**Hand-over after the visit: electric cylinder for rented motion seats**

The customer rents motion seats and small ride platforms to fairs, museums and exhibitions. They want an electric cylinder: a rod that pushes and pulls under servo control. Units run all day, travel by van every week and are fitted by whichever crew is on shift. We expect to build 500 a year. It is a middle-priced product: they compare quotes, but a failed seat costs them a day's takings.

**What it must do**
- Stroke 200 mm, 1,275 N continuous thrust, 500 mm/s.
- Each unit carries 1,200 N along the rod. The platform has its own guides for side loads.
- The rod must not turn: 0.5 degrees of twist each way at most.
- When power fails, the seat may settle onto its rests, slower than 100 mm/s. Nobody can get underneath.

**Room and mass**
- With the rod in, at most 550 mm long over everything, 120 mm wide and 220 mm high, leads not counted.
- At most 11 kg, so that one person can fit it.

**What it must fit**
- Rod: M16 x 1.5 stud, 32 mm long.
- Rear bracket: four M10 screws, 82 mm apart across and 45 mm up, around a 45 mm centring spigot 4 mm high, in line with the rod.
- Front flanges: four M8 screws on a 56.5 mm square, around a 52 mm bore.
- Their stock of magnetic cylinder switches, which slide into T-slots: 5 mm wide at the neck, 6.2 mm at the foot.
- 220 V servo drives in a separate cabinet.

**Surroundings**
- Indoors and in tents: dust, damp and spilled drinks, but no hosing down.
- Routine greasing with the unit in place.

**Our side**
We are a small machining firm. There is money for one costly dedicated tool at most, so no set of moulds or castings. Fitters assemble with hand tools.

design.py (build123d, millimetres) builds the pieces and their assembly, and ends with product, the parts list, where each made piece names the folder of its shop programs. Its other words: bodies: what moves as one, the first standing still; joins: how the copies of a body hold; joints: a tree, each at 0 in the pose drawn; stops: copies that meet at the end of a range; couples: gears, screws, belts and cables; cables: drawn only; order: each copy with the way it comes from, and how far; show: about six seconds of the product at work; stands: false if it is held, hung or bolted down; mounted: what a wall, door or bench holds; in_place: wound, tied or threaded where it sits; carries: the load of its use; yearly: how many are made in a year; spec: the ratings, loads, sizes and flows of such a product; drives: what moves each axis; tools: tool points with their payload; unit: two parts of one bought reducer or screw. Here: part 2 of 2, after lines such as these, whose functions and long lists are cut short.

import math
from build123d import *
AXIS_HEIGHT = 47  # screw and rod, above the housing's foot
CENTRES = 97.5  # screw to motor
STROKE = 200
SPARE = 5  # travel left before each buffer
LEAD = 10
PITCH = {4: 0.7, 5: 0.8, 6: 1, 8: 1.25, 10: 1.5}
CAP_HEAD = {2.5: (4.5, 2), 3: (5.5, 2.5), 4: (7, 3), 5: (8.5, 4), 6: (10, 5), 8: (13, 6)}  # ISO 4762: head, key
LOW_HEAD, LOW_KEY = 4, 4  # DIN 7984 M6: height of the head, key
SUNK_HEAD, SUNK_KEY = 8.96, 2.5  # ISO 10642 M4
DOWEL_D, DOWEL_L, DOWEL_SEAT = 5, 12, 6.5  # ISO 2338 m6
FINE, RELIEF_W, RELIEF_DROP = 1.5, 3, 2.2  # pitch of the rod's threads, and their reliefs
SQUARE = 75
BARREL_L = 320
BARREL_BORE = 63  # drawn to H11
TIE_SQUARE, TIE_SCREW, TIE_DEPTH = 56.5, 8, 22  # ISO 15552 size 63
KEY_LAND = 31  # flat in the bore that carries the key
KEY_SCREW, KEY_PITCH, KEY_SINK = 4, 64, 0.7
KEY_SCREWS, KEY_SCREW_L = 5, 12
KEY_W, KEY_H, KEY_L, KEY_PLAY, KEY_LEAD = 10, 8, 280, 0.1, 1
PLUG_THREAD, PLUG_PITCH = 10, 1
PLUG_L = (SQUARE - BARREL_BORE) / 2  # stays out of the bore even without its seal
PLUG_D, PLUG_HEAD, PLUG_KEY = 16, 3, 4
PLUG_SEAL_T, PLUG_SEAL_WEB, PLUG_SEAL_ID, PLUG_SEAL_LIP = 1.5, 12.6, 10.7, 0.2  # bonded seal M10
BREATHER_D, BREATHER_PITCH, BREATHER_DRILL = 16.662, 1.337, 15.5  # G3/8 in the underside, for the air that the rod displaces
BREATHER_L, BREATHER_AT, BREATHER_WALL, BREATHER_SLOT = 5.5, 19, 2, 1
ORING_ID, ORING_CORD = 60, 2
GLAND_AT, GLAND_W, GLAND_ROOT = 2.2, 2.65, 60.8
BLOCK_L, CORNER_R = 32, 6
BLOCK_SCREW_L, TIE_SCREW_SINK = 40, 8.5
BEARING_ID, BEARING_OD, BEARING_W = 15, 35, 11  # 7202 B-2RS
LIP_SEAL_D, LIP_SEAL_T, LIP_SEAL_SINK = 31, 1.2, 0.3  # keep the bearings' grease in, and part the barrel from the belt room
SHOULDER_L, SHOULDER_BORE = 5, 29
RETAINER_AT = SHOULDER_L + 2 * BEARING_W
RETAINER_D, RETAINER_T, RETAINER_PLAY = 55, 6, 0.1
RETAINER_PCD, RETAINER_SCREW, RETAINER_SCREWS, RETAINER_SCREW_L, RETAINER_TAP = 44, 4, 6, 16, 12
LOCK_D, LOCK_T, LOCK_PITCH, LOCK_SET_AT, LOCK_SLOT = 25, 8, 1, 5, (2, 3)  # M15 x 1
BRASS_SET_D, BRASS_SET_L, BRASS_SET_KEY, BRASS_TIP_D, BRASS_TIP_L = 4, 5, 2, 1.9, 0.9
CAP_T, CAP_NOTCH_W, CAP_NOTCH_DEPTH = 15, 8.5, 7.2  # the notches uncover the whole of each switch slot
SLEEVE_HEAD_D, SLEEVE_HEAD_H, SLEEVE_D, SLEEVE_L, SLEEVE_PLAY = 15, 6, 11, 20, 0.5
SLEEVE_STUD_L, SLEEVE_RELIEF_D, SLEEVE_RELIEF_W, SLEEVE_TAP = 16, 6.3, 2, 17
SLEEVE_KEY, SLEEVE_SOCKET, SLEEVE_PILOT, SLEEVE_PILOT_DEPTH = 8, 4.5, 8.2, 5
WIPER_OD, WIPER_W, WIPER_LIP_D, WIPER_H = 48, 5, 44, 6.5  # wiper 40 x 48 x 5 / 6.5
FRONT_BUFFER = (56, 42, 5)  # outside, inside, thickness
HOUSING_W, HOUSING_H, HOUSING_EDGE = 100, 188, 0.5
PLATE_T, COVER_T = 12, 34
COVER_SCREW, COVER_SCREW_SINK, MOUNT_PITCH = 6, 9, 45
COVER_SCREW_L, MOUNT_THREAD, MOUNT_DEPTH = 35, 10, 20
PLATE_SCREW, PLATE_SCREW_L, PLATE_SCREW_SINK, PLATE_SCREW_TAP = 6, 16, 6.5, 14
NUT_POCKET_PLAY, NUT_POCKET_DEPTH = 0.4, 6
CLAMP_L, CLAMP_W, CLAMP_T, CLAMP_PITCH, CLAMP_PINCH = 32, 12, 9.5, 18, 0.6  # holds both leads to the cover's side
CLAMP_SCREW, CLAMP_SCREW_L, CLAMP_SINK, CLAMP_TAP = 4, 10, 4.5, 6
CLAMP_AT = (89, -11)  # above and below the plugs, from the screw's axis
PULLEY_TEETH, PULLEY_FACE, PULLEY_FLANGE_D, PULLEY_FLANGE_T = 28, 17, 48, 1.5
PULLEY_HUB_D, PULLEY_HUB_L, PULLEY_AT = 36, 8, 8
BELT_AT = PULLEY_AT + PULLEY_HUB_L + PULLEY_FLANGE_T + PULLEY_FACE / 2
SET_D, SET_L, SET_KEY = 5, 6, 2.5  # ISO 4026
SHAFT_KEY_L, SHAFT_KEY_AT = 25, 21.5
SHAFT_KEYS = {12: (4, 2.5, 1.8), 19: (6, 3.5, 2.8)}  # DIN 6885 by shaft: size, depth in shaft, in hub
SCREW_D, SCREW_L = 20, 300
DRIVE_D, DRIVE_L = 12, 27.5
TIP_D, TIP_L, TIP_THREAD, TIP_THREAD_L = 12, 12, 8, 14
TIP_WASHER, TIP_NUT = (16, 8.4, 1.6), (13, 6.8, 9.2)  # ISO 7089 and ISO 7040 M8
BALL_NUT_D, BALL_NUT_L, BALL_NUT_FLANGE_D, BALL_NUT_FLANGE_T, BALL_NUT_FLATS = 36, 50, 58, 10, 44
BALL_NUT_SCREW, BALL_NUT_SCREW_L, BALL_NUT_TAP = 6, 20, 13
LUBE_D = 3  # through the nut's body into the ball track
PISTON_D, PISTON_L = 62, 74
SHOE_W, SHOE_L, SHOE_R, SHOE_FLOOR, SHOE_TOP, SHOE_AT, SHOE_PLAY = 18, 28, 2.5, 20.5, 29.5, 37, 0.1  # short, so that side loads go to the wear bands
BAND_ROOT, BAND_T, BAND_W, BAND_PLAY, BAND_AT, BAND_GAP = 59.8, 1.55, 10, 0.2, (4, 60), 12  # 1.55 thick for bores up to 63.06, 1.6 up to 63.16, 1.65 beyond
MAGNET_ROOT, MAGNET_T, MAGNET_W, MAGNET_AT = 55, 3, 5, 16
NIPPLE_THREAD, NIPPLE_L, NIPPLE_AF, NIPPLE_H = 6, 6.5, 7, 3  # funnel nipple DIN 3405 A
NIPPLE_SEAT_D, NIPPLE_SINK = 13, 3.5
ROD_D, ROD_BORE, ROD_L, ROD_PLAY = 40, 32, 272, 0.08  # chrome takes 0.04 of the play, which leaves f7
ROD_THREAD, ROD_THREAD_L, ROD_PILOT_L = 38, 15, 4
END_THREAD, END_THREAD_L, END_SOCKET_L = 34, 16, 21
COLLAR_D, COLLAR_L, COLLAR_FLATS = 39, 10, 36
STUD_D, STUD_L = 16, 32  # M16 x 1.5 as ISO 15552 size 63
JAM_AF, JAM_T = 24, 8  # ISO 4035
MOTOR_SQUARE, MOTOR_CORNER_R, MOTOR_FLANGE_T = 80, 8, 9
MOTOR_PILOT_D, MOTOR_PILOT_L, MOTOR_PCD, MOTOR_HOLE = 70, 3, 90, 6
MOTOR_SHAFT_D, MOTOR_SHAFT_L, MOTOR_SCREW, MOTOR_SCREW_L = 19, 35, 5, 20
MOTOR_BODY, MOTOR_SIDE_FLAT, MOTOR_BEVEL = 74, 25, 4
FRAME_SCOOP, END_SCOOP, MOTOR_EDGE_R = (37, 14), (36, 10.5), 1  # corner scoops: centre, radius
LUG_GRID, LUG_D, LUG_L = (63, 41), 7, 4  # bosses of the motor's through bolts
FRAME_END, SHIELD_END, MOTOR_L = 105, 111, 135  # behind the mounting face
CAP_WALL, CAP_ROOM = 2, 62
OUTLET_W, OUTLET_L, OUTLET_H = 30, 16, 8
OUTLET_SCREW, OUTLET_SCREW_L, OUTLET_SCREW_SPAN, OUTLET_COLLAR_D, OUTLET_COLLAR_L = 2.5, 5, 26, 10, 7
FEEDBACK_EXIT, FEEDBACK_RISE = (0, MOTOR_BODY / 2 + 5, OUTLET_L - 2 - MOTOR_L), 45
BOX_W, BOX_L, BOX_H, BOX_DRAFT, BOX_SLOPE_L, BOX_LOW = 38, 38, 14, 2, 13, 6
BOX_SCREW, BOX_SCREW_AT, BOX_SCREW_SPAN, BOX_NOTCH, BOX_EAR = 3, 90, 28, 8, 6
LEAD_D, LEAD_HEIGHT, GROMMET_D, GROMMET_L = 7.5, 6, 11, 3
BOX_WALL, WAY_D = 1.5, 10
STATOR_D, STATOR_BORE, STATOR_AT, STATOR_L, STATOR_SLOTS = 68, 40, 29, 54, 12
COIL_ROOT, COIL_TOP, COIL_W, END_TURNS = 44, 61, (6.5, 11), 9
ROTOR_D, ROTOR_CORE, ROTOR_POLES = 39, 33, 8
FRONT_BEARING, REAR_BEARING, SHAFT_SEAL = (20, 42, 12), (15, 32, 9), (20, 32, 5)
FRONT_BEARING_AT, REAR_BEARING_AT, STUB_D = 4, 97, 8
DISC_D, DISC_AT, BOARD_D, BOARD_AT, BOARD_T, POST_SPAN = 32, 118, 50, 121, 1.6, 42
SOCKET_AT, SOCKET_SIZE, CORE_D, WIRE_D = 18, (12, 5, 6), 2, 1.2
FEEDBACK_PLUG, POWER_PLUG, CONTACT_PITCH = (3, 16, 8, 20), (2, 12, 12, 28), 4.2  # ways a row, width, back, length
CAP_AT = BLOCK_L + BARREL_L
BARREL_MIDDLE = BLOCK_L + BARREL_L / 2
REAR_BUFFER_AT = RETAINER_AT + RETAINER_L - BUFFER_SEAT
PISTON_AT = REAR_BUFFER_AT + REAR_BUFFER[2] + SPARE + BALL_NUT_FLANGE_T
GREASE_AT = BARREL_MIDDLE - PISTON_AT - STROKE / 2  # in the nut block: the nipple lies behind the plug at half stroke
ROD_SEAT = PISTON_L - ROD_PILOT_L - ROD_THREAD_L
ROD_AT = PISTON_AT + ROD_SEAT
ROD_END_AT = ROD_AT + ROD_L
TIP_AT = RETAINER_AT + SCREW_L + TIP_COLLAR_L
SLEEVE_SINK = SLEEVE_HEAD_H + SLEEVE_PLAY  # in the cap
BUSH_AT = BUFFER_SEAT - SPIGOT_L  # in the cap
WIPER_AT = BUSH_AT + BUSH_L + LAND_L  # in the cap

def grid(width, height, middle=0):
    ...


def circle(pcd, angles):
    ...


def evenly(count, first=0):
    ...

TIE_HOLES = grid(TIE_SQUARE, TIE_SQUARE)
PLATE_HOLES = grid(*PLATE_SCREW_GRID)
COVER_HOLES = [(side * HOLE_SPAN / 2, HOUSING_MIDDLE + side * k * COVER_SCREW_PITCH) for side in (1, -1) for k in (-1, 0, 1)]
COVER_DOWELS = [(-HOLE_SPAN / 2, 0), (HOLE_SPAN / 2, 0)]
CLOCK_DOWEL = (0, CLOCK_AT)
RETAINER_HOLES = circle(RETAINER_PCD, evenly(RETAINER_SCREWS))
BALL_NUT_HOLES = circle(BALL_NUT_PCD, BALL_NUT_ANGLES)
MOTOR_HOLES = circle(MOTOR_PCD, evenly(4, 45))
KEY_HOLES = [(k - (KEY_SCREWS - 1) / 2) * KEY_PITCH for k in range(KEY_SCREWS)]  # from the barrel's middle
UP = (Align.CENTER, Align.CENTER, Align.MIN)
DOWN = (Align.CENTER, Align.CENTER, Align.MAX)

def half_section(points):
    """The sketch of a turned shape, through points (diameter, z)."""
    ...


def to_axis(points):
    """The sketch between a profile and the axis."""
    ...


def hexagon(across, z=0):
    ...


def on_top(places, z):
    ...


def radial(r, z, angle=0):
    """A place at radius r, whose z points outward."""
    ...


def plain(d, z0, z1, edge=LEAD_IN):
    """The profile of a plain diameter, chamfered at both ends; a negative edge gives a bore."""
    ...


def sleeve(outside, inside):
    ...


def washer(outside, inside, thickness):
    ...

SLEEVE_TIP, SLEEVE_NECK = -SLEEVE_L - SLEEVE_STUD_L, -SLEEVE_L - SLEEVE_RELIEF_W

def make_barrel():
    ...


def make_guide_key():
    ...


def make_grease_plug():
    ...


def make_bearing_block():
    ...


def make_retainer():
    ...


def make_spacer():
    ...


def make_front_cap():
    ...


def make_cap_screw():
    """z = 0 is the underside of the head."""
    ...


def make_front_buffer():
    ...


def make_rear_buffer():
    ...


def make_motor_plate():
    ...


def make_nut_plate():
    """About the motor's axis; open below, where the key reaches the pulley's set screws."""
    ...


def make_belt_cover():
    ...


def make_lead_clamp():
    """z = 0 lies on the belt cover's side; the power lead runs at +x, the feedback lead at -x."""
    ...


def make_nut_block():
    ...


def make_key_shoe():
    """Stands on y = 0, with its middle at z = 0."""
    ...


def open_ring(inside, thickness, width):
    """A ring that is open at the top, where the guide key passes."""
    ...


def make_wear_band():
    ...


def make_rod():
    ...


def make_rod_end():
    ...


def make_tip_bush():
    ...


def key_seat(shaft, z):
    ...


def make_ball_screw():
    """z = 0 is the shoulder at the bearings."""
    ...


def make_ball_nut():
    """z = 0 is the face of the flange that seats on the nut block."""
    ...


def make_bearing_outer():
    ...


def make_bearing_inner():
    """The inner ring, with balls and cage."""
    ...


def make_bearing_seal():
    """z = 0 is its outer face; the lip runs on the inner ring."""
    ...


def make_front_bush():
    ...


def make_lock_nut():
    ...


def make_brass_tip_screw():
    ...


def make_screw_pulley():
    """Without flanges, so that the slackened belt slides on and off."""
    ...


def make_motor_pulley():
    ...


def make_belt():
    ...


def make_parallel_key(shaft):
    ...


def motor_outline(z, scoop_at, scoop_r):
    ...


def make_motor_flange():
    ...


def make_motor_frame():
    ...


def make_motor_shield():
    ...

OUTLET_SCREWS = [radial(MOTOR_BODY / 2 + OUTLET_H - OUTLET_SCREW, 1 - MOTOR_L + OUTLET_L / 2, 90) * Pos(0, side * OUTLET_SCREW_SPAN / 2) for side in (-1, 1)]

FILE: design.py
def make_encoder_cap():
    top = MOTOR_BODY / 2
    with BuildPart() as cap:
        extrude(motor_outline(-MOTOR_L, *END_SCOOP), MOTOR_L - SHIELD_END)
        chamfer(cap.faces().sort_by(Axis.Z)[0].edges(), 0.8)
        with BuildSketch(Plane.XY.offset(1 - MOTOR_L)) as outlet:  # the boss that the feedback lead leaves
            with Locations((0, top - 1)):
                Trapezoid(OUTLET_W + 8, OUTLET_H + 1, 68, align=(Align.CENTER, Align.MIN))
            fillet(outlet.vertices().group_by(Axis.Y)[-1], 3)
        extrude(amount=OUTLET_L)
        with Locations((0, 0, -SHIELD_END)):
            Cylinder(CAP_ROOM / 2, MOTOR_L - SHIELD_END - CAP_WALL, align=DOWN, mode=Mode.SUBTRACT)
        with on_top(grid(*LUG_GRID), -SHIELD_END):
            Cylinder(LUG_D / 2 + 1.2, LUG_L + 1, align=DOWN, mode=Mode.SUBTRACT)
        with Locations(Location(FEEDBACK_EXIT, (-FEEDBACK_RISE, 0, 0))):
            Cylinder(OUTLET_COLLAR_D / 2, OUTLET_COLLAR_L, align=UP)
            Cylinder(LEAD_D / 2 + 0.2, 2 * OUTLET_COLLAR_L, mode=Mode.SUBTRACT)
        with Locations((0, top - 2, CAP_WALL - MOTOR_L)):
            Box(WAY_D, 12, OUTLET_L - 5, align=UP, mode=Mode.SUBTRACT)
        with Locations(*OUTLET_SCREWS):
            Cylinder(OUTLET_SCREW, OUTLET_H, align=UP, mode=Mode.SUBTRACT)
            Hole(OUTLET_SCREW / 2, OUTLET_SCREW_L + 1)
    return cap.part


def make_lead_box():
    """Stands on y = 0, with its closed end at z = 0."""
    with BuildPart() as box:
        with BuildSketch():
            Polygon((-BOX_W / 2, 0), (BOX_W / 2, 0), (BOX_W / 2 - BOX_DRAFT, BOX_H), (BOX_DRAFT - BOX_W / 2, BOX_H), align=None)
        extrude(amount=BOX_L)
        with BuildSketch(Plane.YZ):
            Polygon((BOX_LOW, 0), (BOX_H, 0), (BOX_H, BOX_SLOPE_L), align=None)
        extrude(amount=BOX_W, both=True, mode=Mode.SUBTRACT)
        fillet([e for e in box.edges() if e.center().Y > 1], 1)
        with Locations((0, 0, BOX_SLOPE_L)):
            Box(BOX_SCREW_SPAN - BOX_NOTCH - 2 * BOX_WALL, BOX_H - BOX_WALL, BOX_L - BOX_SLOPE_L - BOX_WALL, align=(Align.CENTER, Align.MIN, Align.MIN), mode=Mode.SUBTRACT)
        with Locations((0, LEAD_HEIGHT, BOX_L)):
            Cylinder(GROMMET_D / 2, GROMMET_L, align=UP)
            Hole(LEAD_D / 2 + 0.2, 2 * GROMMET_L)
        for side in (-1, 1):
            with BuildSketch(Plane.XZ.offset(-BOX_EAR)):
                with Locations((side * (BOX_SCREW_SPAN + BOX_NOTCH) / 2, SHIELD_END - BOX_SCREW_AT)):
                    SlotCenterToCenter(BOX_NOTCH, BOX_NOTCH)
            extrude(amount=-BOX_H, mode=Mode.SUBTRACT)
            with Locations(Location((side * BOX_SCREW_SPAN / 2, BOX_EAR, SHIELD_END - BOX_SCREW_AT), (-90, 0, 0))):
                Hole(BOX_SCREW / 2 + 0.2)
    return box.part


def coil_slots(z):
    with BuildSketch(Plane.XY.offset(z)) as slots:
        with PolarLocations(0, STATOR_SLOTS):
            Polygon((COIL_ROOT / 2, -COIL_W[0] / 2), (COIL_TOP / 2, -COIL_W[1] / 2), (COIL_TOP / 2, COIL_W[1] / 2), (COIL_ROOT / 2, COIL_W[0] / 2), align=None)
    return slots.sketch


def make_motor_stator():
    with BuildPart() as stator:
        with Locations((0, 0, -STATOR_AT - STATOR_L)):
            add(washer(STATOR_D, STATOR_BORE, STATOR_L))
        extrude(coil_slots(-STATOR_AT), -STATOR_L, mode=Mode.SUBTRACT)
    return stator.part


def make_motor_windings():
    with BuildPart() as windings:
        extrude(coil_slots(-STATOR_AT), -STATOR_L)
        for z in (-STATOR_AT, -STATOR_AT - STATOR_L - END_TURNS):
            revolve(half_section([*plain(COIL_TOP + 3, z, z + END_TURNS, 0.8), *plain(COIL_ROOT - 2, z, z + END_TURNS, -0.8)[::-1]]), Axis.Z)
    return windings.part


def make_motor_rotor():
    front, rear = -FRONT_BEARING_AT - FRONT_BEARING[2], -REAR_BEARING_AT
    with BuildPart() as rotor:
        revolve(to_axis([(STUB_D, -DISC_AT - 1), (STUB_D, -SHIELD_END), (REAR_BEARING[0], -SHIELD_END), (REAR_BEARING[0], rear), (REAR_BEARING[0] + 5, rear), (REAR_BEARING[0] + 5, -STATOR_AT - STATOR_L),
                         (ROTOR_CORE, -STATOR_AT - STATOR_L), (ROTOR_CORE, -STATOR_AT), (FRONT_BEARING[0] + 5, -STATOR_AT), (FRONT_BEARING[0] + 5, front), (FRONT_BEARING[0], front),
                         (FRONT_BEARING[0], PULLEY_AT), (MOTOR_SHAFT_D, PULLEY_AT), *plain(MOTOR_SHAFT_D, 0, MOTOR_SHAFT_L)[2:]]), Axis.Z)
        with BuildSketch(Plane.XY.offset(-STATOR_AT)):  # magnets
            Circle(ROTOR_D / 2)
            with PolarLocations(ROTOR_D / 2, ROTOR_POLES):
                Rectangle(ROTOR_D - ROTOR_CORE - 1, 2, mode=Mode.SUBTRACT)
        extrude(amount=-STATOR_L)
        extrude(key_seat(MOTOR_SHAFT_D, SHAFT_KEY_AT), MOTOR_SHAFT_D / 2, mode=Mode.SUBTRACT)
    return rotor.part


def make_motor_bearing(bore, outside, width):
    """A shielded ball bearing."""
    step = (outside - bore) / 4
    with BuildPart() as bearing:
        add(sleeve(plain(outside, 0, width, 0.3), plain(bore, 0, width, -0.3)))
        with Locations((0, 0, 0), (0, 0, width - 0.5)):
            add(washer(outside - step, bore + step, 0.5), mode=Mode.SUBTRACT)
    return bearing.part


def make_shaft_seal():
    bore, outside, width = SHAFT_SEAL
    with BuildPart() as seal:
        revolve(half_section([(outside, 0), (outside, width), (bore + 2, width), (bore, 1.5), (bore + 2, 0.5), (bore + 4, 0.5), (bore + 4, width - 1.5), (outside - 3, width - 1.5), (outside - 3, 0)]), Axis.Z)
    return seal.part


def make_encoder_disc():
    with BuildPart() as disc:
        revolve(half_section([(STUB_D, -SHIELD_END), (2 * STUB_D - 2, -SHIELD_END), (2 * STUB_D - 2, -DISC_AT), (DISC_D, -DISC_AT), (DISC_D, -DISC_AT - 1), (STUB_D, -DISC_AT - 1)]), Axis.Z)
    return disc.part


def make_encoder_board():
    with BuildPart() as board:
        Cylinder(BOARD_D / 2, BOARD_T, align=DOWN)
        with Locations((0, -DISC_D / 2 + 3, 0)):  # read head
            Box(8, 6, 1.5, align=UP)
        with Locations((0, -4, -BOARD_T)):  # interpolator and line driver
            Box(10, 10, 1.5, align=DOWN)
            with Locations((13, 0), (-13, 0)):
                Box(5, 4, 1.5, align=DOWN)
        with Locations((0, SOCKET_AT, -BOARD_T)):  # socket of the lead
            Box(*SOCKET_SIZE, align=DOWN)
    return board.part


def plug(ways, width, back, length):
    """A latching nylon plug of 4.2 mm pitch; its wires enter at z = 0."""
    with BuildPart() as body:
        Box(width, width, back, align=UP)
        Box(width - 2, width - 2, length, align=UP)
        chamfer(body.edges().filter_by(Axis.Z), 0.6)
        Box(width - 2.4, width - 2.4, 2, align=UP, mode=Mode.SUBTRACT)
        with GridLocations(CONTACT_PITCH, CONTACT_PITCH, ways, ways):
            Cylinder(1.5, length, align=UP, mode=Mode.SUBTRACT)
        with BuildSketch(Plane.XZ.offset(-2.5)):  # latch
            x = width / 2
            Polygon((x - 1, back - 3), (x + 2, back - 3), (x + 2.5, back - 7), (x + 4, back - 7), (x + 3.5, length - 5), (x + 2, length - 3), (x + 0.8, length - 6), (x + 2, length - 6), (x + 2, back), (x - 1, back), align=None)
        extrude(amount=5, dir=(0, -1, 0))
    return body.part


def make_feedback_plug():
    return plug(*FEEDBACK_PLUG)


def make_power_plug():
    return plug(*POWER_PLUG)


# ================================================================ bought: seals and fasteners
def make_wiper():
    with BuildPart() as wiper:
        revolve(half_section([(ROD_D + 1, 0), (WIPER_OD, 0), (WIPER_OD, WIPER_W), (WIPER_LIP_D - 0.4, WIPER_W), (ROD_D + 1, WIPER_H), (ROD_D - 0.4, WIPER_H), (ROD_D + 1, WIPER_W - 2)]), Axis.Z)
    return wiper.part


def make_o_ring():
    with BuildPart() as ring:
        Torus((ORING_ID + ORING_CORD) / 2, ORING_CORD / 2)
    return ring.part


def make_plug_seal_ring():
    return washer(PLUG_D, PLUG_SEAL_WEB, PLUG_SEAL_T)


def make_plug_seal_lip():
    bead = (PLUG_SEAL_ID + PLUG_SEAL_WEB) / 2
    with BuildPart() as lip:
        revolve(half_section([(PLUG_SEAL_ID, PLUG_SEAL_T / 2), (bead - 0.5, -PLUG_SEAL_LIP), (bead, -PLUG_SEAL_LIP), (PLUG_SEAL_WEB, 0), (PLUG_SEAL_WEB, PLUG_SEAL_T),
                              (bead, PLUG_SEAL_T + PLUG_SEAL_LIP), (bead - 0.5, PLUG_SEAL_T + PLUG_SEAL_LIP)]), Axis.Z)
    return lip.part


def make_breather():
    """A cup of porous bronze; z = 0 is its slotted face."""
    with BuildPart() as cup:
        revolve(to_axis(plain(BREATHER_D, -BREATHER_L, 0, 0.3)), Axis.Z)
        with Locations((0, 0, -BREATHER_WALL)):
            Cylinder(BREATHER_D / 2 - BREATHER_WALL, BREATHER_L, align=DOWN, mode=Mode.SUBTRACT)
        Box(BREATHER_D - BREATHER_WALL, BREATHER_SLOT, BREATHER_SLOT, align=DOWN, mode=Mode.SUBTRACT)
    return cup.part


def make_grease_nipple():
    """z = 0 is the underside of the hexagon; the gun's needle seats in the funnel."""
    with BuildPart() as nipple:
        extrude(hexagon(NIPPLE_AF), NIPPLE_H)
        revolve(to_axis([*plain(NIPPLE_THREAD, -NIPPLE_L, 0)[:2], (NIPPLE_THREAD, 0)]), Axis.Z)
        revolve(to_axis([(LUBE_D, -NIPPLE_L), (LUBE_D, 0), (LUBE_D / 2, NIPPLE_H / 2), (NIPPLE_AF - 1, NIPPLE_H)]), Axis.Z, mode=Mode.SUBTRACT)
    return nipple.part


def make_magnet_strip():
    return open_ring(MAGNET_ROOT, MAGNET_T, MAGNET_W - BAND_PLAY)


def socket_screw(d, length, low=False):
    head, key, height = (CAP_HEAD[d][0], LOW_KEY, LOW_HEAD) if low else (*CAP_HEAD[d], d)
    with BuildPart() as screw:
        revolve(to_axis([(0.8 * d, -length), (d, 0.1 * d - length), (d, 0), (head, 0), (head, height - 0.1 * d), (head - 0.2 * d, height)]), Axis.Z)
        extrude(hexagon(key, height), -0.55 * d, mode=Mode.SUBTRACT)
    return screw.part


def make_key_screw():
    with BuildPart() as screw:
        revolve(to_axis([(KEY_SCREW - 1, -KEY_SCREW_L), (KEY_SCREW, 0.5 - KEY_SCREW_L), (KEY_SCREW, (KEY_SCREW - SUNK_HEAD) / 2), (SUNK_HEAD, 0)]), Axis.Z)
        extrude(hexagon(SUNK_KEY), -1.8, mode=Mode.SUBTRACT)
    return screw.part


def make_set_screw():
    with BuildPart() as screw:
        revolve(to_axis([(SET_D - 1, -SET_L), (SET_D, 0.5 - SET_L), (SET_D, 0)]), Axis.Z)
        extrude(hexagon(SET_KEY), -2.5, mode=Mode.SUBTRACT)
    return screw.part


def make_dowel():
    with BuildPart() as dowel:
        revolve(to_axis(plain(DOWEL_D, 0, DOWEL_L)), Axis.Z)
    return dowel.part


def make_hex_nut(d, across, height, over_insert=0):
    with BuildPart() as nut:
        extrude(hexagon(across), height)
        revolve(to_axis([(across, 0), (1.2 * across, 0.06 * across), (1.2 * across, height - 0.06 * across), (across, height)]), Axis.Z, mode=Mode.INTERSECT)
        if over_insert:
            revolve(to_axis([(across - 0.8, height), (across - 2.6, over_insert)]), Axis.Z)
        Hole(d / 2)
    return nut.part


# ================================================================ places in the product
def ahead(station, x=0, y=0):
    """On the screw's axis, so far ahead of the housing; z points the way the rod extends."""
    return Plane((-station, 0, AXIS_HEIGHT), x_dir=(0, -1, 0), z_dir=(-1, 0, 0)).location * Pos(x, y)


def astern(station, x=0, y=0):
    """On the screw's axis, so far into the housing; z points to the rear."""
    return Plane((station, 0, AXIS_HEIGHT), x_dir=(0, 1, 0), z_dir=(1, 0, 0)).location * Pos(x, y)


MOTOR = astern(0, 0, CENTRES)
ROTOR = MOTOR * Rot(0, 0, 180 / PULLEY_TEETH)
SCREW_PULLEY = astern(PULLEY_AT) * Rot(0, 0, 180)
MOTOR_PULLEY = ROTOR * Pos(0, 0, PULLEY_AT)
SIDE_PORT = ahead(BARREL_MIDDLE) * radial(SQUARE / 2, 0)
LEAD_BOX = MOTOR * Pos(0, MOTOR_BODY / 2, -SHIELD_END)
LEAD_CLAMPS = [Plane((PLATE_T + COVER_T / 2, HOUSING_W / 2, AXIS_HEIGHT + y), x_dir=(1, 0, 0), z_dir=(0, 1, 0)).location for y in CLAMP_AT]
FEEDBACK_END = Plane((20, 59, 96), x_dir=(-1, 0, 0), z_dir=(0, 0, -1)).location
POWER_END = Plane((38, 57, 96), x_dir=(0, 1, 0), z_dir=(0, 0, -1)).location


def key_place(shaft):
    return radial(shaft / 2 - SHAFT_KEYS[shaft][1], SHAFT_KEY_AT - PULLEY_AT)


def set_screw_places(shaft):
    """One screw bears on the key, the other on the shaft."""
    size, depth, _ = SHAFT_KEYS[shaft]
    return [radial(shaft / 2 - depth + size + SET_L, PULLEY_HUB_L / 2), radial(shaft / 2 + SET_L, PULLEY_HUB_L / 2, 90)]


if __name__ == "__main__":
    outer, inner, o_ring, dowel, set_screw = make_bearing_outer(), make_bearing_inner(), make_o_ring(), make_dowel(), make_set_screw()
    bearing_places = [ahead(SHOULDER_L + BEARING_W) * Rot(turn, 0, 0) for turn in (180, 0)]  # back to back
    seal_places = [Pos(0, 0, LIP_SEAL_SINK), Pos(0, 0, BEARING_W - LIP_SEAL_SINK) * Rot(180, 0, 0)]
    assembly = Compound(children=[
        ahead(0) * make_bearing_block(),  # Bearing block-1
        *[place * outer for place in bearing_places],  # Bearing outer ring
        *[place * inner for place in bearing_places],  # Bearing inner ring
        *[place * side * make_bearing_seal() for place in bearing_places for side in seal_places],  # Bearing seal
        ahead(RETAINER_AT) * make_retainer(),  # Retainer-1
        *[ahead(RETAINER_AT + RETAINER_T, *p) * socket_screw(RETAINER_SCREW, RETAINER_SCREW_L) for p in RETAINER_HOLES],  # Retainer screw
        ahead(REAR_BUFFER_AT) * make_rear_buffer(),  # Rear buffer-1
        ahead(BLOCK_L + GLAND_AT + GLAND_W / 2) * o_ring,  # O-ring-1
        ahead(RETAINER_AT) * make_ball_screw(),  # Ball screw-1
        ahead(0) * make_spacer(),  # Spacer-1
        astern(0) * make_lock_nut(),  # Lock nut-1
        *[astern(0) * radial(BEARING_ID / 2, LOCK_SET_AT, a) * make_brass_tip_screw() for a in (0, 180)],  # Lock nut screw
        ahead(TIP_AT) * make_tip_bush(),  # Tip bush-1
        ahead(TIP_AT + TIP_L) * washer(*TIP_WASHER),  # Tip washer-1
        ahead(TIP_AT + TIP_L + TIP_WASHER[2]) * make_hex_nut(TIP_THREAD, *TIP_NUT),  # Tip nut-1
        ahead(PISTON_AT) * make_ball_nut(),  # Ball nut-1
        ahead(PISTON_AT) * make_nut_block(),  # Nut block-1
        *[astern(BALL_NUT_FLANGE_T - PISTON_AT, *p) * socket_screw(BALL_NUT_SCREW, BALL_NUT_SCREW_L, low=True) for p in BALL_NUT_HOLES],  # Ball nut screw
        ahead(PISTON_AT) * radial(PISTON_D / 2 - NIPPLE_SINK, GREASE_AT) * make_grease_nipple(),  # Grease nipple-1
        ahead(PISTON_AT + SHOE_AT, 0, SHOE_FLOOR) * make_key_shoe(),  # Key shoe-1
        *[ahead(PISTON_AT + z + BAND_PLAY / 2) * make_wear_band() for z in BAND_AT],  # Wear band
        ahead(PISTON_AT + MAGNET_AT + BAND_PLAY / 2) * make_magnet_strip(),  # Magnet strip-1
        ahead(ROD_AT) * make_rod(),  # Rod-1
        ahead(ROD_END_AT) * make_rod_end(),  # Rod end-1
        ahead(ROD_END_AT + COLLAR_L) * make_hex_nut(STUD_D, JAM_AF, JAM_T),  # Jam nut-1
        ahead(BLOCK_L) * make_barrel(),  # Barrel-1
        ahead(BARREL_MIDDLE, 0, KEY_LAND - KEY_H / 2) * make_guide_key(),  # Guide key-1
        *[ahead(BARREL_MIDDLE) * radial(SQUARE / 2 - KEY_SINK, z, 90) * make_key_screw() for z in KEY_HOLES],  # Key screw
        *[astern(-TIE_SCREW_SINK, *p) * socket_screw(TIE_SCREW, BLOCK_SCREW_L) for p in TIE_HOLES],  # Block screw
        ahead(BLOCK_L) * radial(SQUARE / 2, BREATHER_AT, -90) * make_breather(),  # Breather-1
        SIDE_PORT * make_plug_seal_ring(),  # Plug seal ring-1
        SIDE_PORT * make_plug_seal_lip(),  # Plug seal lip-1
        SIDE_PORT * Pos(0, 0, PLUG_SEAL_T) * make_grease_plug(),  # Grease plug-1
        ahead(CAP_AT) * make_front_cap(),  # Front cap-1
        ahead(CAP_AT + BUSH_AT) * make_front_bush(),  # Front bush-1
        ahead(CAP_AT + WIPER_AT) * make_wiper(),  # Wiper-1
        ahead(CAP_AT + BUSH_AT - FRONT_BUFFER[2]) * make_front_buffer(),  # Front buffer-1
        ahead(CAP_AT - GLAND_AT - GLAND_W / 2) * o_ring,  # O-ring-2
        *[ahead(CAP_AT + CAP_T - SLEEVE_SINK, *p) * make_cap_screw() for p in TIE_HOLES],  # Cap screw
        astern(-DOWEL_SEAT, *CLOCK_DOWEL) * dowel,  # Dowel-1
        astern(0) * make_motor_plate(),  # Motor plate-1
        *[astern(PLATE_T - PLATE_SCREW_SINK, *p) * socket_screw(PLATE_SCREW, PLATE_SCREW_L) for p in PLATE_HOLES],  # Plate screw
        SCREW_PULLEY * key_place(DRIVE_D) * make_parallel_key(DRIVE_D),  # Screw key-1
        SCREW_PULLEY * make_screw_pulley(),  # Screw pulley-1
        *[SCREW_PULLEY * place * set_screw for place in set_screw_places(DRIVE_D)],  # Set screw
        MOTOR_PULLEY * key_place(MOTOR_SHAFT_D) * make_parallel_key(MOTOR_SHAFT_D),  # Motor key-1
        MOTOR_PULLEY * make_motor_pulley(),  # Motor pulley-1
        *[MOTOR_PULLEY * place * set_screw for place in set_screw_places(MOTOR_SHAFT_D)],  # Set screw
        astern(BELT_AT) * make_belt(),  # Belt-1
        MOTOR * make_motor_flange(),  # Motor flange-1
        MOTOR * make_motor_frame(),  # Motor frame-1
        MOTOR * make_motor_shield(),  # Motor shield-1
        MOTOR * make_motor_stator(),  # Motor stator-1
        MOTOR * make_motor_windings(),  # Motor windings-1
        ROTOR * make_motor_rotor(),  # Motor rotor-1
        MOTOR * Pos(0, 0, -FRONT_BEARING_AT - FRONT_BEARING[2]) * make_motor_bearing(*FRONT_BEARING),  # Motor front bearing-1
        MOTOR * Pos(0, 0, -REAR_BEARING_AT - REAR_BEARING[2]) * make_motor_bearing(*REAR_BEARING),  # Motor rear bearing-1
        MOTOR * Pos(0, 0, MOTOR_PILOT_L - SHAFT_SEAL[2]) * make_shaft_seal(),  # Motor shaft seal-1
        ROTOR * make_encoder_disc(),  # Encoder disc-1
        MOTOR * Pos(0, 0, -BOARD_AT) * make_encoder_board(),  # Encoder board-1
        MOTOR * make_encoder_cap(),  # Encoder cap-1
        *[MOTOR * place * socket_screw(OUTLET_SCREW, OUTLET_SCREW_L) for place in OUTLET_SCREWS],  # Outlet screw
        LEAD_BOX * make_lead_box(),  # Lead box-1
        *[MOTOR * radial(MOTOR_BODY / 2 + BOX_EAR, -BOX_SCREW_AT, 90) * Pos(0, side * BOX_SCREW_SPAN / 2) * socket_screw(BOX_SCREW, 10) for side in (-1, 1)],  # Lead box screw
        FEEDBACK_END * make_feedback_plug(),  # Feedback plug-1
        POWER_END * make_power_plug(),  # Power plug-1
        *[ahead(MOTOR_FLANGE_T, x, y + CENTRES) * socket_screw(MOTOR_SCREW, MOTOR_SCREW_L) for x, y in MOTOR_HOLES],  # Motor screw
        astern(PLATE_T - NUT_POCKET_DEPTH, 0, CENTRES) * make_nut_plate(),  # Nut plate-1
        *[astern(PLATE_T - DOWEL_SEAT, *p) * dowel for p in COVER_DOWELS],  # Dowel
        astern(PLATE_T) * make_belt_cover(),  # Belt cover-1
        *[astern(PLATE_T + COVER_T - COVER_SCREW_SINK, *p) * socket_screw(COVER_SCREW, COVER_SCREW_L) for p in COVER_HOLES],  # Cover screw
        *[place * make_lead_clamp() for place in LEAD_CLAMPS],  # Lead clamp
        *[place * Pos(0, 0, CLAMP_T - CLAMP_SINK) * socket_screw(CLAMP_SCREW, CLAMP_SCREW_L) for place in LEAD_CLAMPS],  # Clamp screw
    ])


# ================================================================ the product
def thread(male, d, pitch, start, end):
    """A thread between two points, or between two heights on the piece's axis."""
    start, end = [[0, 0, p] if isinstance(p, (int, float)) else list(p) for p in (start, end)]
    return {"male": male, "d": d, "pitch": pitch, "from": start, "to": end}


def made(name, material, finish, **more):
    return {name: {"folder": name.lower().replace(" ", "_"), "material": material, "finish": finish, **more}}


def bought(name, material, finish, grams, **more):
    return {"bought": name, "material": material, "finish": finish, "grams": grams, **more}


def copies(name, count, first=1):
    return [f"{name}-{k}" for k in range(first, first + count)]


def put(names, way, travel, **more):
    return {"put": [names] if isinstance(names, str) else names, "from": list(way), "travel": travel, **more}


def outward(place):
    return [round(v, 4) for v in place.z_axis.direction]


def lead(d, finish, points):
    """A cable on the frame, smooth through its points."""
    points = [Vector(p) for p in points]
    ways = [((points[min(k + 1, len(points) - 1)] - p).normalized() if k < len(points) - 1 else Vector()) + ((p - points[k - 1]).normalized() if k else Vector()) for k, p in enumerate(points)]
    return {"d": d, "finish": finish, "through": [["frame", list(p), list(w.normalized())] for p, w in zip(points, ways)]}


def point(place, x, y, z):
    return tuple((place * Pos(x, y, z)).position)


def hub_threads(bore):
    hub, z = PULLEY_HUB_D / 2, PULLEY_HUB_L / 2
    return [thread(False, SET_D, PITCH[SET_D], (bore / 2 + SHAFT_KEYS[bore][2], 0, z), (hub, 0, z)), thread(False, SET_D, PITCH[SET_D], (0, bore / 2, z), (0, hub, z))]


SERVO = "AC servo motor 80 mm flange, 750 W 220 V 3 A, 2.39 N m, 3000 rpm, 17 bit encoder, with leads and plugs"
BALL_SCREW = "ball screw and nut 20 x 10, rolled C7, thread 300 long, ends machined, lube hole in the nut's body, 14 kN"
BEARING = "angular contact ball bearing 7202 B-2RS, 15 x 35 x 11, sealed and greased for life, for paired mounting"
BONDED_SEAL = "bonded seal M10, 10.7 x 16 x 1.5, nitrile, 400 bar"
MOTOR_PARTS = [f"{name}-1" for name in ("Motor flange", "Motor frame", "Motor shield", "Motor stator", "Motor windings", "Motor rotor", "Motor front bearing", "Motor rear bearing",
                                        "Motor shaft seal", "Encoder disc", "Encoder board", "Encoder cap", "Lead box")] + copies("Lead box screw", 2) + copies("Outlet screw", 2)
FRONT, REAR, TOP, BELOW, NEAR, FAR = (-1, 0, 0), (1, 0, 0), (0, 0, 1), (0, 0, -1), (0, -1, 0), (0, 1, 0)
BLACK = "black anodised"

# Both leads arch over the housing's edge and run down its side, under the upper clamp, to their plugs. The lower clamp takes the cabinet's leads.
POWER_RUN = [point(LEAD_BOX, 0, LEAD_HEIGHT, BOX_L - 4), point(LEAD_BOX, 0, LEAD_HEIGHT, BOX_L + 8), (-40, 3, 193), (-16, 12, 199), (4, 24, 203), (20, 38, 201), (31, 51, 193), (37, 58, 179), (38, 58.5, 165), (38, 55.5, 153), (38, 53.6, 144), (38, 53.5, 130), (38, 54.3, 122), (38, 56, 114), (38, 56.8, 108), (38, 57, 104)]
FEEDBACK_RUN = [point(MOTOR, *FEEDBACK_EXIT), (-115, 0, 192.5), (-103, 6, 201), (-79, 15, 206), (-49, 20, 209), (-25, 33, 207), (-5, 45, 200), (10, 56, 187), (18, 59, 171), (20, 56.5, 158), (20, 53.6, 146), (20, 53.2, 130), (20, 54.6, 122), (20, 57.4, 114), (20, 58.7, 108), (20, 59, 104)]
CORES = list(zip(("red plastic", "black plastic", "white plastic", "green plastic"), grid(CONTACT_PITCH, CONTACT_PITCH)))  # U, V, W, earth
WIRES = list(zip(("blue plastic", "grey plastic", "black plastic", "white plastic", "grey plastic"), [(0, 0), *circle(2 * CONTACT_PITCH, evenly(4))]))

# Inside the motor the phases drop onto the end turns, the earth core ends on the frame, and the encoder's wires go to the board's socket.
WAY_AT, SOCKET_Z = SHIELD_END - BOX_SCREW_AT, -BOARD_AT - BOARD_T - SOCKET_SIZE[2] / 2
PHASE_TAIL = [(LEAD_HEIGHT, BOX_L - 4), (LEAD_HEIGHT, WAY_AT + LEAD_HEIGHT), (0, WAY_AT), ((COIL_TOP + 3 - MOTOR_BODY) / 2, WAY_AT)]
CORE_TAILS = [*[[point(LEAD_BOX, k * CORE_D, y, z) for y, z in PHASE_TAIL] for k in (-1, 0, 1)],
              [point(LEAD_BOX, 0, LEAD_HEIGHT - CORE_D, BOX_L - 4), point(LEAD_BOX, 4, CORE_D, BOX_L - 9), point(LEAD_BOX, 7, CORE_D / 2, WAY_AT + 2)]]
WIRE_TAIL = [FEEDBACK_EXIT[1:], (MOTOR_BODY / 2 - 1, SOCKET_Z), (CAP_ROOM / 2 - 2, SOCKET_Z), (SOCKET_AT + SOCKET_SIZE[1] / 2, SOCKET_Z)]
WIRE_TAILS = [[point(MOTOR, k * WIRE_D, y, z) for y, z in WIRE_TAIL] for k in range(-2, 3)]

product = {
    "name": "Folded-back servo electric cylinder",
    "yearly": 500,
    "pieces": {
        **made("Barrel", "aluminium 6063-T6", "aluminium", threads=[
            thread(False, PLUG_THREAD, PLUG_PITCH, (SQUARE / 2, 0, BARREL_L / 2), (BARREL_BORE / 2, 0, BARREL_L / 2)),
            thread(False, BREATHER_D, BREATHER_PITCH, (0, -SQUARE / 2, BREATHER_AT), (0, -BARREL_BORE / 2, BREATHER_AT))]),
        **made("Bearing block", "aluminium 6061-T6", BLACK),
        **made("Front cap", "aluminium 6061-T6", BLACK),
        **made("Motor plate", "aluminium 6061-T6", BLACK),
        **made("Belt cover", "aluminium 6061-T6", BLACK),
        **made("Lead clamp", "acetal (POM)", "black plastic"),
        **made("Guide key", "steel C45", "bright steel"),
        **made("Grease plug", "free-cutting steel 11SMnPb30", "zinc steel", threads=[thread(True, PLUG_THREAD, PLUG_PITCH, -PLUG_L, -PLUG_SEAL_T)]),
        **made("Cap screw", "steel C45", "zinc steel", threads=[
            thread(True, TIE_SCREW, PITCH[TIE_SCREW], SLEEVE_TIP, SLEEVE_NECK), thread(False, TIE_SCREW, PITCH[TIE_SCREW], SLEEVE_HEAD_H - SLEEVE_TAP, SLEEVE_HEAD_H - SLEEVE_PILOT_DEPTH)]),
        **made("Nut plate", "structural steel S355", "zinc steel"),
        **made("Retainer", "free-cutting steel 11SMnPb30", "blackened steel"),
        **made("Spacer", "steel C45", "blackened steel"),
        **made("Nut block", "aluminium 6061-T6", "grey anodised", threads=[thread(False, ROD_THREAD, FINE, ROD_SEAT, PISTON_L - ROD_PILOT_L)]),
        **made("Wear band", "acetal (POM)", "white plastic", flexible=True),

        **made("Rod", "steel C45", "chrome", threads=[thread(True, ROD_THREAD, FINE, 0, ROD_THREAD_L - RELIEF_W), thread(False, END_THREAD, FINE, ROD_L - END_SOCKET_L + RELIEF_W, ROD_L)]),
        **made("Rod end", "steel C45", "zinc steel", threads=[thread(True, END_THREAD, FINE, -END_THREAD_L, -RELIEF_W), thread(True, STUD_D, FINE, COLLAR_L + RELIEF_W, COLLAR_L + STUD_L)]),
        **made("Key shoe", "acetal (POM)", "white plastic"),
        **made("Tip bush", "acetal (POM)", "white plastic"),
        **made("Front buffer", "rubber NBR", "black rubber"),
        **made("Rear buffer", "TPU", "amber plastic"),
        "Ball screw": bought(BALL_SCREW, "bearing steel", "bright steel", 740, threads=[
            thread(True, SCREW_D, LEAD, 0, SCREW_L), thread(True, BEARING_ID, LOCK_PITCH, -RETAINER_AT - PULLEY_AT, -RETAINER_AT + 0.5),
            thread(True, TIP_THREAD, PITCH[TIP_THREAD], TIP_AT - RETAINER_AT + TIP_L, TIP_AT - RETAINER_AT + TIP_L + TIP_THREAD_L)]),
        "Ball nut": bought(BALL_SCREW, "bearing steel", "grey steel", 380, threads=[thread(False, SCREW_D, LEAD, -BALL_NUT_FLANGE_T, BALL_NUT_L)]),
        "Bearing outer ring": bought(BEARING, "bearing steel", "bright steel", 22),
        "Bearing inner ring": bought(BEARING, "bearing steel", "bright steel", 23),
        "Bearing seal": bought(BEARING, "rubber", "black rubber", 0.5),
        "Front bush": bought("wrapped composite bush 40 x 44 x 25", "mild steel strip with sintered bronze and PTFE lining", "tin-plated steel", 49),
        "Lock nut": bought("precision lock nut M15 x 1, 25 x 8, four slots, two locking screws", "steel C45", "blackened steel", 18, threads=[
            thread(False, BEARING_ID, LOCK_PITCH, 0, LOCK_T),
            *[thread(False, BRASS_SET_D, PITCH[BRASS_SET_D], (s * BEARING_ID / 2, 0, LOCK_SET_AT), (s * LOCK_D / 2, 0, LOCK_SET_AT)) for s in (1, -1)]]),
        "Lock nut screw": bought("set screw with brass tip M4 x 5, socket 2", "steel, 45H", "black steel", 0.3, threads=[thread(True, BRASS_SET_D, PITCH[BRASS_SET_D], BRASS_TIP_L, BRASS_SET_L)]),
        "Screw pulley": bought("timing pulley HTD 5M, 28 teeth, 15 mm belt, no flanges, bore 12, keyway", "aluminium 6061", "aluminium", 85, threads=hub_threads(DRIVE_D)),
        "Motor pulley": bought("timing pulley HTD 5M, 28 teeth, 15 mm belt, two flanges, bore 19, keyway", "aluminium 6061", "aluminium", 75, threads=hub_threads(MOTOR_SHAFT_D)),
        "Belt": bought("timing belt round-tooth 5 mm, 15 wide, endless, 335 long, 67 teeth", "rubber", "black rubber", 17, flexible=True),
        "Screw key": bought("parallel key DIN6885 A 4 x 4 x 25, steel C45", "steel C45", "bright steel", 3),
        "Motor key": bought("parallel key DIN6885 A 6 x 6 x 25, steel C45", "steel C45", "bright steel", 6.7),
        "Motor flange": bought(SERVO, "aluminium", "aluminium", 190),
        "Motor frame": bought(SERVO, "aluminium", "aluminium", 290),
        "Motor shield": bought(SERVO, "aluminium", "aluminium", 110),
        "Motor stator": bought(SERVO, "laminated silicon steel", "steel", 690),
        "Motor windings": bought(SERVO, "copper, potted", "copper", 500),
        "Motor rotor": bought(SERVO, "steel with neodymium magnets", "bright steel", 720),
        "Motor front bearing": bought(SERVO, "bearing steel", "bright steel", 69),
        "Motor rear bearing": bought(SERVO, "bearing steel", "bright steel", 30),
        "Motor shaft seal": bought(SERVO, "rubber", "black rubber", 6),
        "Encoder disc": bought(SERVO, "stainless steel", "steel", 10),
        "Encoder board": bought(SERVO, "glass-epoxy board", "green", 10),
        "Encoder cap": bought(SERVO, "PA6-GF30", "black plastic", 55),
        "Lead box": bought(SERVO, "PA6-GF30", "black plastic", 18),
        "Lead box screw": bought(SERVO, "steel", "zinc steel", 1),
        "Outlet screw": bought(SERVO, "steel", "zinc steel", 0.4),
        "Feedback plug": bought("nine-way latching plug, 4.2 mm pitch, crimped on the encoder lead", "PA6", "white plastic", 4),
        "Power plug": bought("four-way latching plug, 4.2 mm pitch, 600 V 9 A, crimped on the motor lead", "PA6", "white plastic", 4),
        "Wiper": bought("rod wiper 40 x 48 x 5 / 6.5, polyurethane", "polyurethane rubber", "blue plastic", 4),
        "Magnet strip": bought("flexible bonded magnet strip 5 x 3, 170 long", "rubber", "dark grey rubber", 9),
        "Breather": bought("sintered bronze breather G3/8, flush, slotted, 5.5 long, 40 micron", "sintered bronze", "bronze", 4.3, threads=[thread(True, BREATHER_D, BREATHER_PITCH, -BREATHER_L, 0)]),
        "Plug seal ring": bought(BONDED_SEAL, "zinc steel", "blackened steel", 0.9),
        "Plug seal lip": bought(BONDED_SEAL, "rubber", "black rubber", 0.1),
        "Grease nipple": bought("funnel grease nipple M6, DIN 3405 A, straight", "zinc steel", "zinc steel", 1.8, threads=[thread(True, NIPPLE_THREAD, PITCH[NIPPLE_THREAD], -NIPPLE_L, 0)]),
        "Ball nut screw": bought("low head socket screw DIN 7984 M6 x 20, socket 4", "steel, 8.8", "blackened steel", 5.7, threads=[thread(True, BALL_NUT_SCREW, PITCH[BALL_NUT_SCREW], -BALL_NUT_SCREW_L, 0)]),
        "O-ring": {"bought": f"ORING {ORING_ID}x{ORING_CORD}"},
        "Dowel": {"bought": f"ISO2338 {DOWEL_D}x{DOWEL_L}"},
        "Tip washer": {"bought": f"ISO7089 M{TIP_THREAD}"},
        "Tip nut": {"bought": f"ISO7040 M{TIP_THREAD}"},
        "Jam nut": {"bought": f"ISO4035 M{STUD_D}x{FINE}"},
        "Set screw": {"bought": f"ISO4026 M{SET_D}x{SET_L}"},
        "Key screw": {"bought": f"ISO10642 M{KEY_SCREW}x{KEY_SCREW_L}", "finish": "zinc steel"},
        **{name: {"bought": f"ISO4762 M{d}x{length}", "finish": "blackened steel"} for name, d, length in (
            ("Retainer screw", RETAINER_SCREW, RETAINER_SCREW_L), ("Block screw", TIE_SCREW, BLOCK_SCREW_L), ("Plate screw", PLATE_SCREW, PLATE_SCREW_L),
            ("Motor screw", MOTOR_SCREW, MOTOR_SCREW_L), ("Cover screw", COVER_SCREW, COVER_SCREW_L),
            ("Clamp screw", CLAMP_SCREW, CLAMP_SCREW_L))},
    },
    "bodies": {
        "frame": ["Bearing block-1"],
        "rod": ["Ball nut-1", "Nut block-1", *copies("Ball nut screw", 6), "Grease nipple-1", "Key shoe-1", *copies("Wear band", 2), "Magnet strip-1", "Rod-1", "Rod end-1", "Jam nut-1"],
        # Balls and cages go with the inner rings, and the tip bush, which is free on its journal, with the screw
        "screw": ["Ball screw-1", *copies("Bearing inner ring", 2), "Spacer-1", "Lock nut-1", *copies("Lock nut screw", 2), "Tip bush-1", "Tip washer-1", "Tip nut-1",
                  "Screw key-1", "Screw pulley-1", *copies("Set screw", 2)],
        "rotor": ["Motor rotor-1", "Encoder disc-1", "Motor key-1", "Motor pulley-1", *copies("Set screw", 2, 3)],
    },
    # Screws and set screws go in with removable thread locker, which also seals the key screws; only the bonded threads are listed
    "joins": [
        ["Rod-1", "Nut block-1", "glue"],
        ["Rod end-1", "Rod-1", "glue"],
        ["Breather-1", "Barrel-1", "glue"],
        ["Front bush-1", "Front cap-1", "press"],
        ["Front buffer-1", "Front cap-1", "glue"],
        ["Rear buffer-1", "Retainer-1", "glue"],
        ["Magnet strip-1", "Nut block-1", "glue"],
        ["Dowel-1", "Bearing block-1", "press"],
        *[[name, "Motor plate-1", "press"] for name in copies("Dowel", 2, 2)],
    ],
    "joints": [
        {"name": "rod", "type": "slide", "on": "frame", "moves": "rod", "at": [-PISTON_AT, 0, AXIS_HEIGHT], "axis": FRONT, "range": [-SPARE, STROKE + SPARE]},
        {"name": "screw", "type": "hinge", "on": "frame", "moves": "screw", "at": [-SHOULDER_L - BEARING_W, 0, AXIS_HEIGHT], "axis": REAR},
        {"name": "motor", "type": "hinge", "on": "frame", "moves": "rotor", "at": [-FRONT_BEARING_AT, 0, AXIS_HEIGHT + CENTRES], "axis": REAR},
    ],
    "stops": [
        {"joint": "rod", "at": -SPARE, "between": ["Ball nut-1", "Rear buffer-1"]},
        {"joint": "rod", "at": STROKE + SPARE, "between": ["Nut block-1", "Front buffer-1"]},
    ],
    "couples": [
        {"follows": "screw", "drive": "rod", "ratio": 360 / LEAD, "between": ["Ball screw-1", "Ball nut-1"], "unit": True},
        {"follows": "motor", "drive": "screw", "between": ["Motor pulley-1", "Screw pulley-1"], "belt": "Belt-1"},
    ],
    # 2.39 N m rated and 7.1 N m peak, through the 1:1 belt and the 10 mm lead at 85 %. Without power a load drives the screw back.
    "drives": [{"joint": "rod", "by": ["Motor stator-1", "Motor rotor-1"], "rated": 1275, "peak": 3790, "speed": 500, "brake": False}],
    # The motor has no holding brake, so the cylinder is not for loads that must stay raised without power, or that anyone can get under.
    "tools": [{"on": "Rod end-1", "at": [-ROD_END_AT - COLLAR_L - STUD_L / 2, 0, AXIS_HEIGHT], "payload_kg": 122}],
    # Both rails come from the servo drive, which stands in a cabinet of its own with the mains breaker and the stop circuit.
    #   Motor: three phases, 220 V, 3 A rated and 9 A peak; U, V, W and earth in 4 x 0.75 mm2, by the four-way plug and the lead box.
    #   Encoder: 5 V, 0.15 A; supply, serial pair and screen, by the nine-way plug and the encoder cap.
    #   There is no holding brake, fan or switch on the cylinder. The stop button ramps the motor down, then cuts the drive's output.
    #   After a stop, a trip or a mains loss the drive's normally closed dynamic brake shorts U, V and W through 2 ohms each:
    #   1,200 N then pushes the rod home at about 40 mm/s, with 2 A in the lead.
    #   The drive finds home on the rear buffer, slowly and at low torque, and then keeps to its software limits.
    #   T-slot switches are accessories: they read the magnet, and go to the drive's 24 V home and travel-inhibit inputs.
    #   The drive limits the current and trips on overload, so the motor has no thermal switch of its own.
    "cables": [
        lead(LEAD_D, "black rubber", POWER_RUN),
        lead(LEAD_D + 2, "black rubber", POWER_RUN[-3:-1]),
        *[lead(CORE_D, finish, tail) for (finish, _), tail in zip(CORES, CORE_TAILS)],
        *[lead(CORE_D, finish, [point(POWER_END, x / 1.5, y / 1.5, -9), point(POWER_END, x, y, -2), point(POWER_END, x, y, 4)]) for finish, (x, y) in CORES],
        lead(LEAD_D - 0.5, "black rubber", FEEDBACK_RUN),
        lead(LEAD_D + 1.5, "black rubber", FEEDBACK_RUN[-3:-1]),
        *[lead(WIRE_D, finish, tail) for (finish, _), tail in zip(WIRES, WIRE_TAILS)],
        *[lead(WIRE_D, finish, [point(FEEDBACK_END, x / 3, y / 3, -9), point(FEEDBACK_END, x, y, -2), point(FEEDBACK_END, x, y, 4)]) for finish, (x, y) in WIRES],
    ],
    "order": [
        {"put": ["Bearing block-1"]},
        put(["Bearing outer ring-1", "Bearing inner ring-1", *copies("Bearing seal", 2)], FRONT, 45),
        put(["Bearing outer ring-2", "Bearing inner ring-2", *copies("Bearing seal", 2, 3)], FRONT, 35),
        put("Retainer-1", FRONT, 25),
        put(copies("Retainer screw", 6), FRONT, 30),
        put("Rear buffer-1", FRONT, 15),
        put("O-ring-1", FRONT, 20),
        {"group": "screw and rod", "steps": [
            {"put": ["Ball screw-1", "Ball nut-1"]},
            put("Nut block-1", FRONT, 300),
            put(copies("Ball nut screw", 6), REAR, 100),
            put("Grease nipple-1", NEAR, 20),
            put(copies("Wear band", 2), FRONT, 80),
            put("Key shoe-1", TOP, 15),
            {"put": ["Magnet strip-1"], "in_place": "wound"},
            put("Tip bush-1", FRONT, 35),
            put("Tip washer-1", FRONT, 20),
            put("Tip nut-1", FRONT, 20),
            put("Rod-1", FRONT, 250),
            put("Rod end-1", FRONT, 25),  # its flats draw both of the rod's threads tight
        ]},
        put("@screw and rod", FRONT, 120),
        put("Spacer-1", REAR, 50),
        put("Lock nut-1", REAR, 45),
        put("Lock nut screw-1", FAR, 40),
        put("Lock nut screw-2", NEAR, 40),
        {"group": "barrel", "steps": [
            {"put": ["Barrel-1"]},
            put("Guide key-1", FRONT, 310),
            put(copies("Key screw", KEY_SCREWS), TOP, 20),
            put("Breather-1", BELOW, 15),
        ]},
        put("@barrel", FRONT, 410),
        put(copies("Block screw", 4), REAR, 90),
        {"group": "cap", "steps": [
            {"put": ["Front cap-1"]},
            put("Front bush-1", REAR, 35),
            put("Wiper-1", FRONT, 15),
            put("Front buffer-1", REAR, 10),
            put("O-ring-2", REAR, 15),
        ]},
        put("@cap", FRONT, 100),
        put(copies("Cap screw", 4), FRONT, 65),
        put("Screw key-1", NEAR, 40),
        put("Screw pulley-1", REAR, 35),
        put("Set screw-1", outward(SCREW_PULLEY * radial(0, 0)), 40),
        put("Set screw-2", outward(SCREW_PULLEY * radial(0, 0, 90)), 40),
        put("Dowel-1", REAR, 50),
        {"group": "motor", "steps": [
            {"put": MOTOR_PARTS},
            put("Motor key-1", outward(ROTOR * radial(0, 0)), 40),
            put("Motor pulley-1", REAR, 35),
            put("Set screw-3", outward(ROTOR * radial(0, 0)), 40),
            put("Set screw-4", outward(ROTOR * radial(0, 0, 90)), 40),
        ]},
        # The plate lies on its back in a nest, which keeps the nut plate in its pocket; motor and screws come from above, at the slack end of the slots
        {"group": "motor and plate", "steps": [
            {"put": ["Motor plate-1"]},
            put("Nut plate-1", REAR, 15),
            put("@motor", FRONT, 45),
            put(copies("Motor screw", 4), FRONT, 150),
        ]},
        put("@motor and plate", REAR, 45),
        put(copies("Plate screw", 4), REAR, 50),
        # The endless belt is looped over the motor pulley and slid onto the plain one; then the motor is drawn up and its screws tightened
        {"put": ["Belt-1"], "in_place": "wound"},
        put(copies("Dowel", 2, 2), REAR, 35),
        put("Belt cover-1", REAR, 35),
        put(copies("Cover screw", 6), REAR, 50),
        put(["Plug seal ring-1", "Plug seal lip-1"], NEAR, 15),
        put("Grease plug-1", NEAR, 20),
        put("Jam nut-1", FRONT, 40),
        put(["Feedback plug-1", "Power plug-1"], FAR, 40),  # they come crimped on the motor's leads
        put(copies("Lead clamp", 2), FAR, 30),
        put(copies("Clamp screw", 2), FAR, 40),
    ],
    "show": [
        {"move": {"rod": STROKE}, "seconds": 1.6},
        {"move": {"rod": 80}, "seconds": 0.9},
        {"move": {"rod": 160}, "seconds": 0.7},
        {"move": {"rod": 40}, "seconds": 0.9},
        {"move": {"rod": 120}, "seconds": 0.7},
        {"move": {"rod": 0}, "seconds": 1.2},
    ],
    "carries": [{"on": ["Rod end-1"], "newtons": 1200, "way": REAR}],
    "stands": False,
    "mounted": ["Belt cover-1"],  # by the four threads in its rear face; or by the cap screws' threads, which leaves the cover free
    "spec": {
        "grams": 9400,
        "volts": 220,
        "watts": 750,
        "mates": [["Rod end-1", "M16x1.5"], ["Cap screw-1", "M8"]],
        "loads": [{"on": "Rod end-1", "newtons": 1200, "way": FRONT}],
    },
}
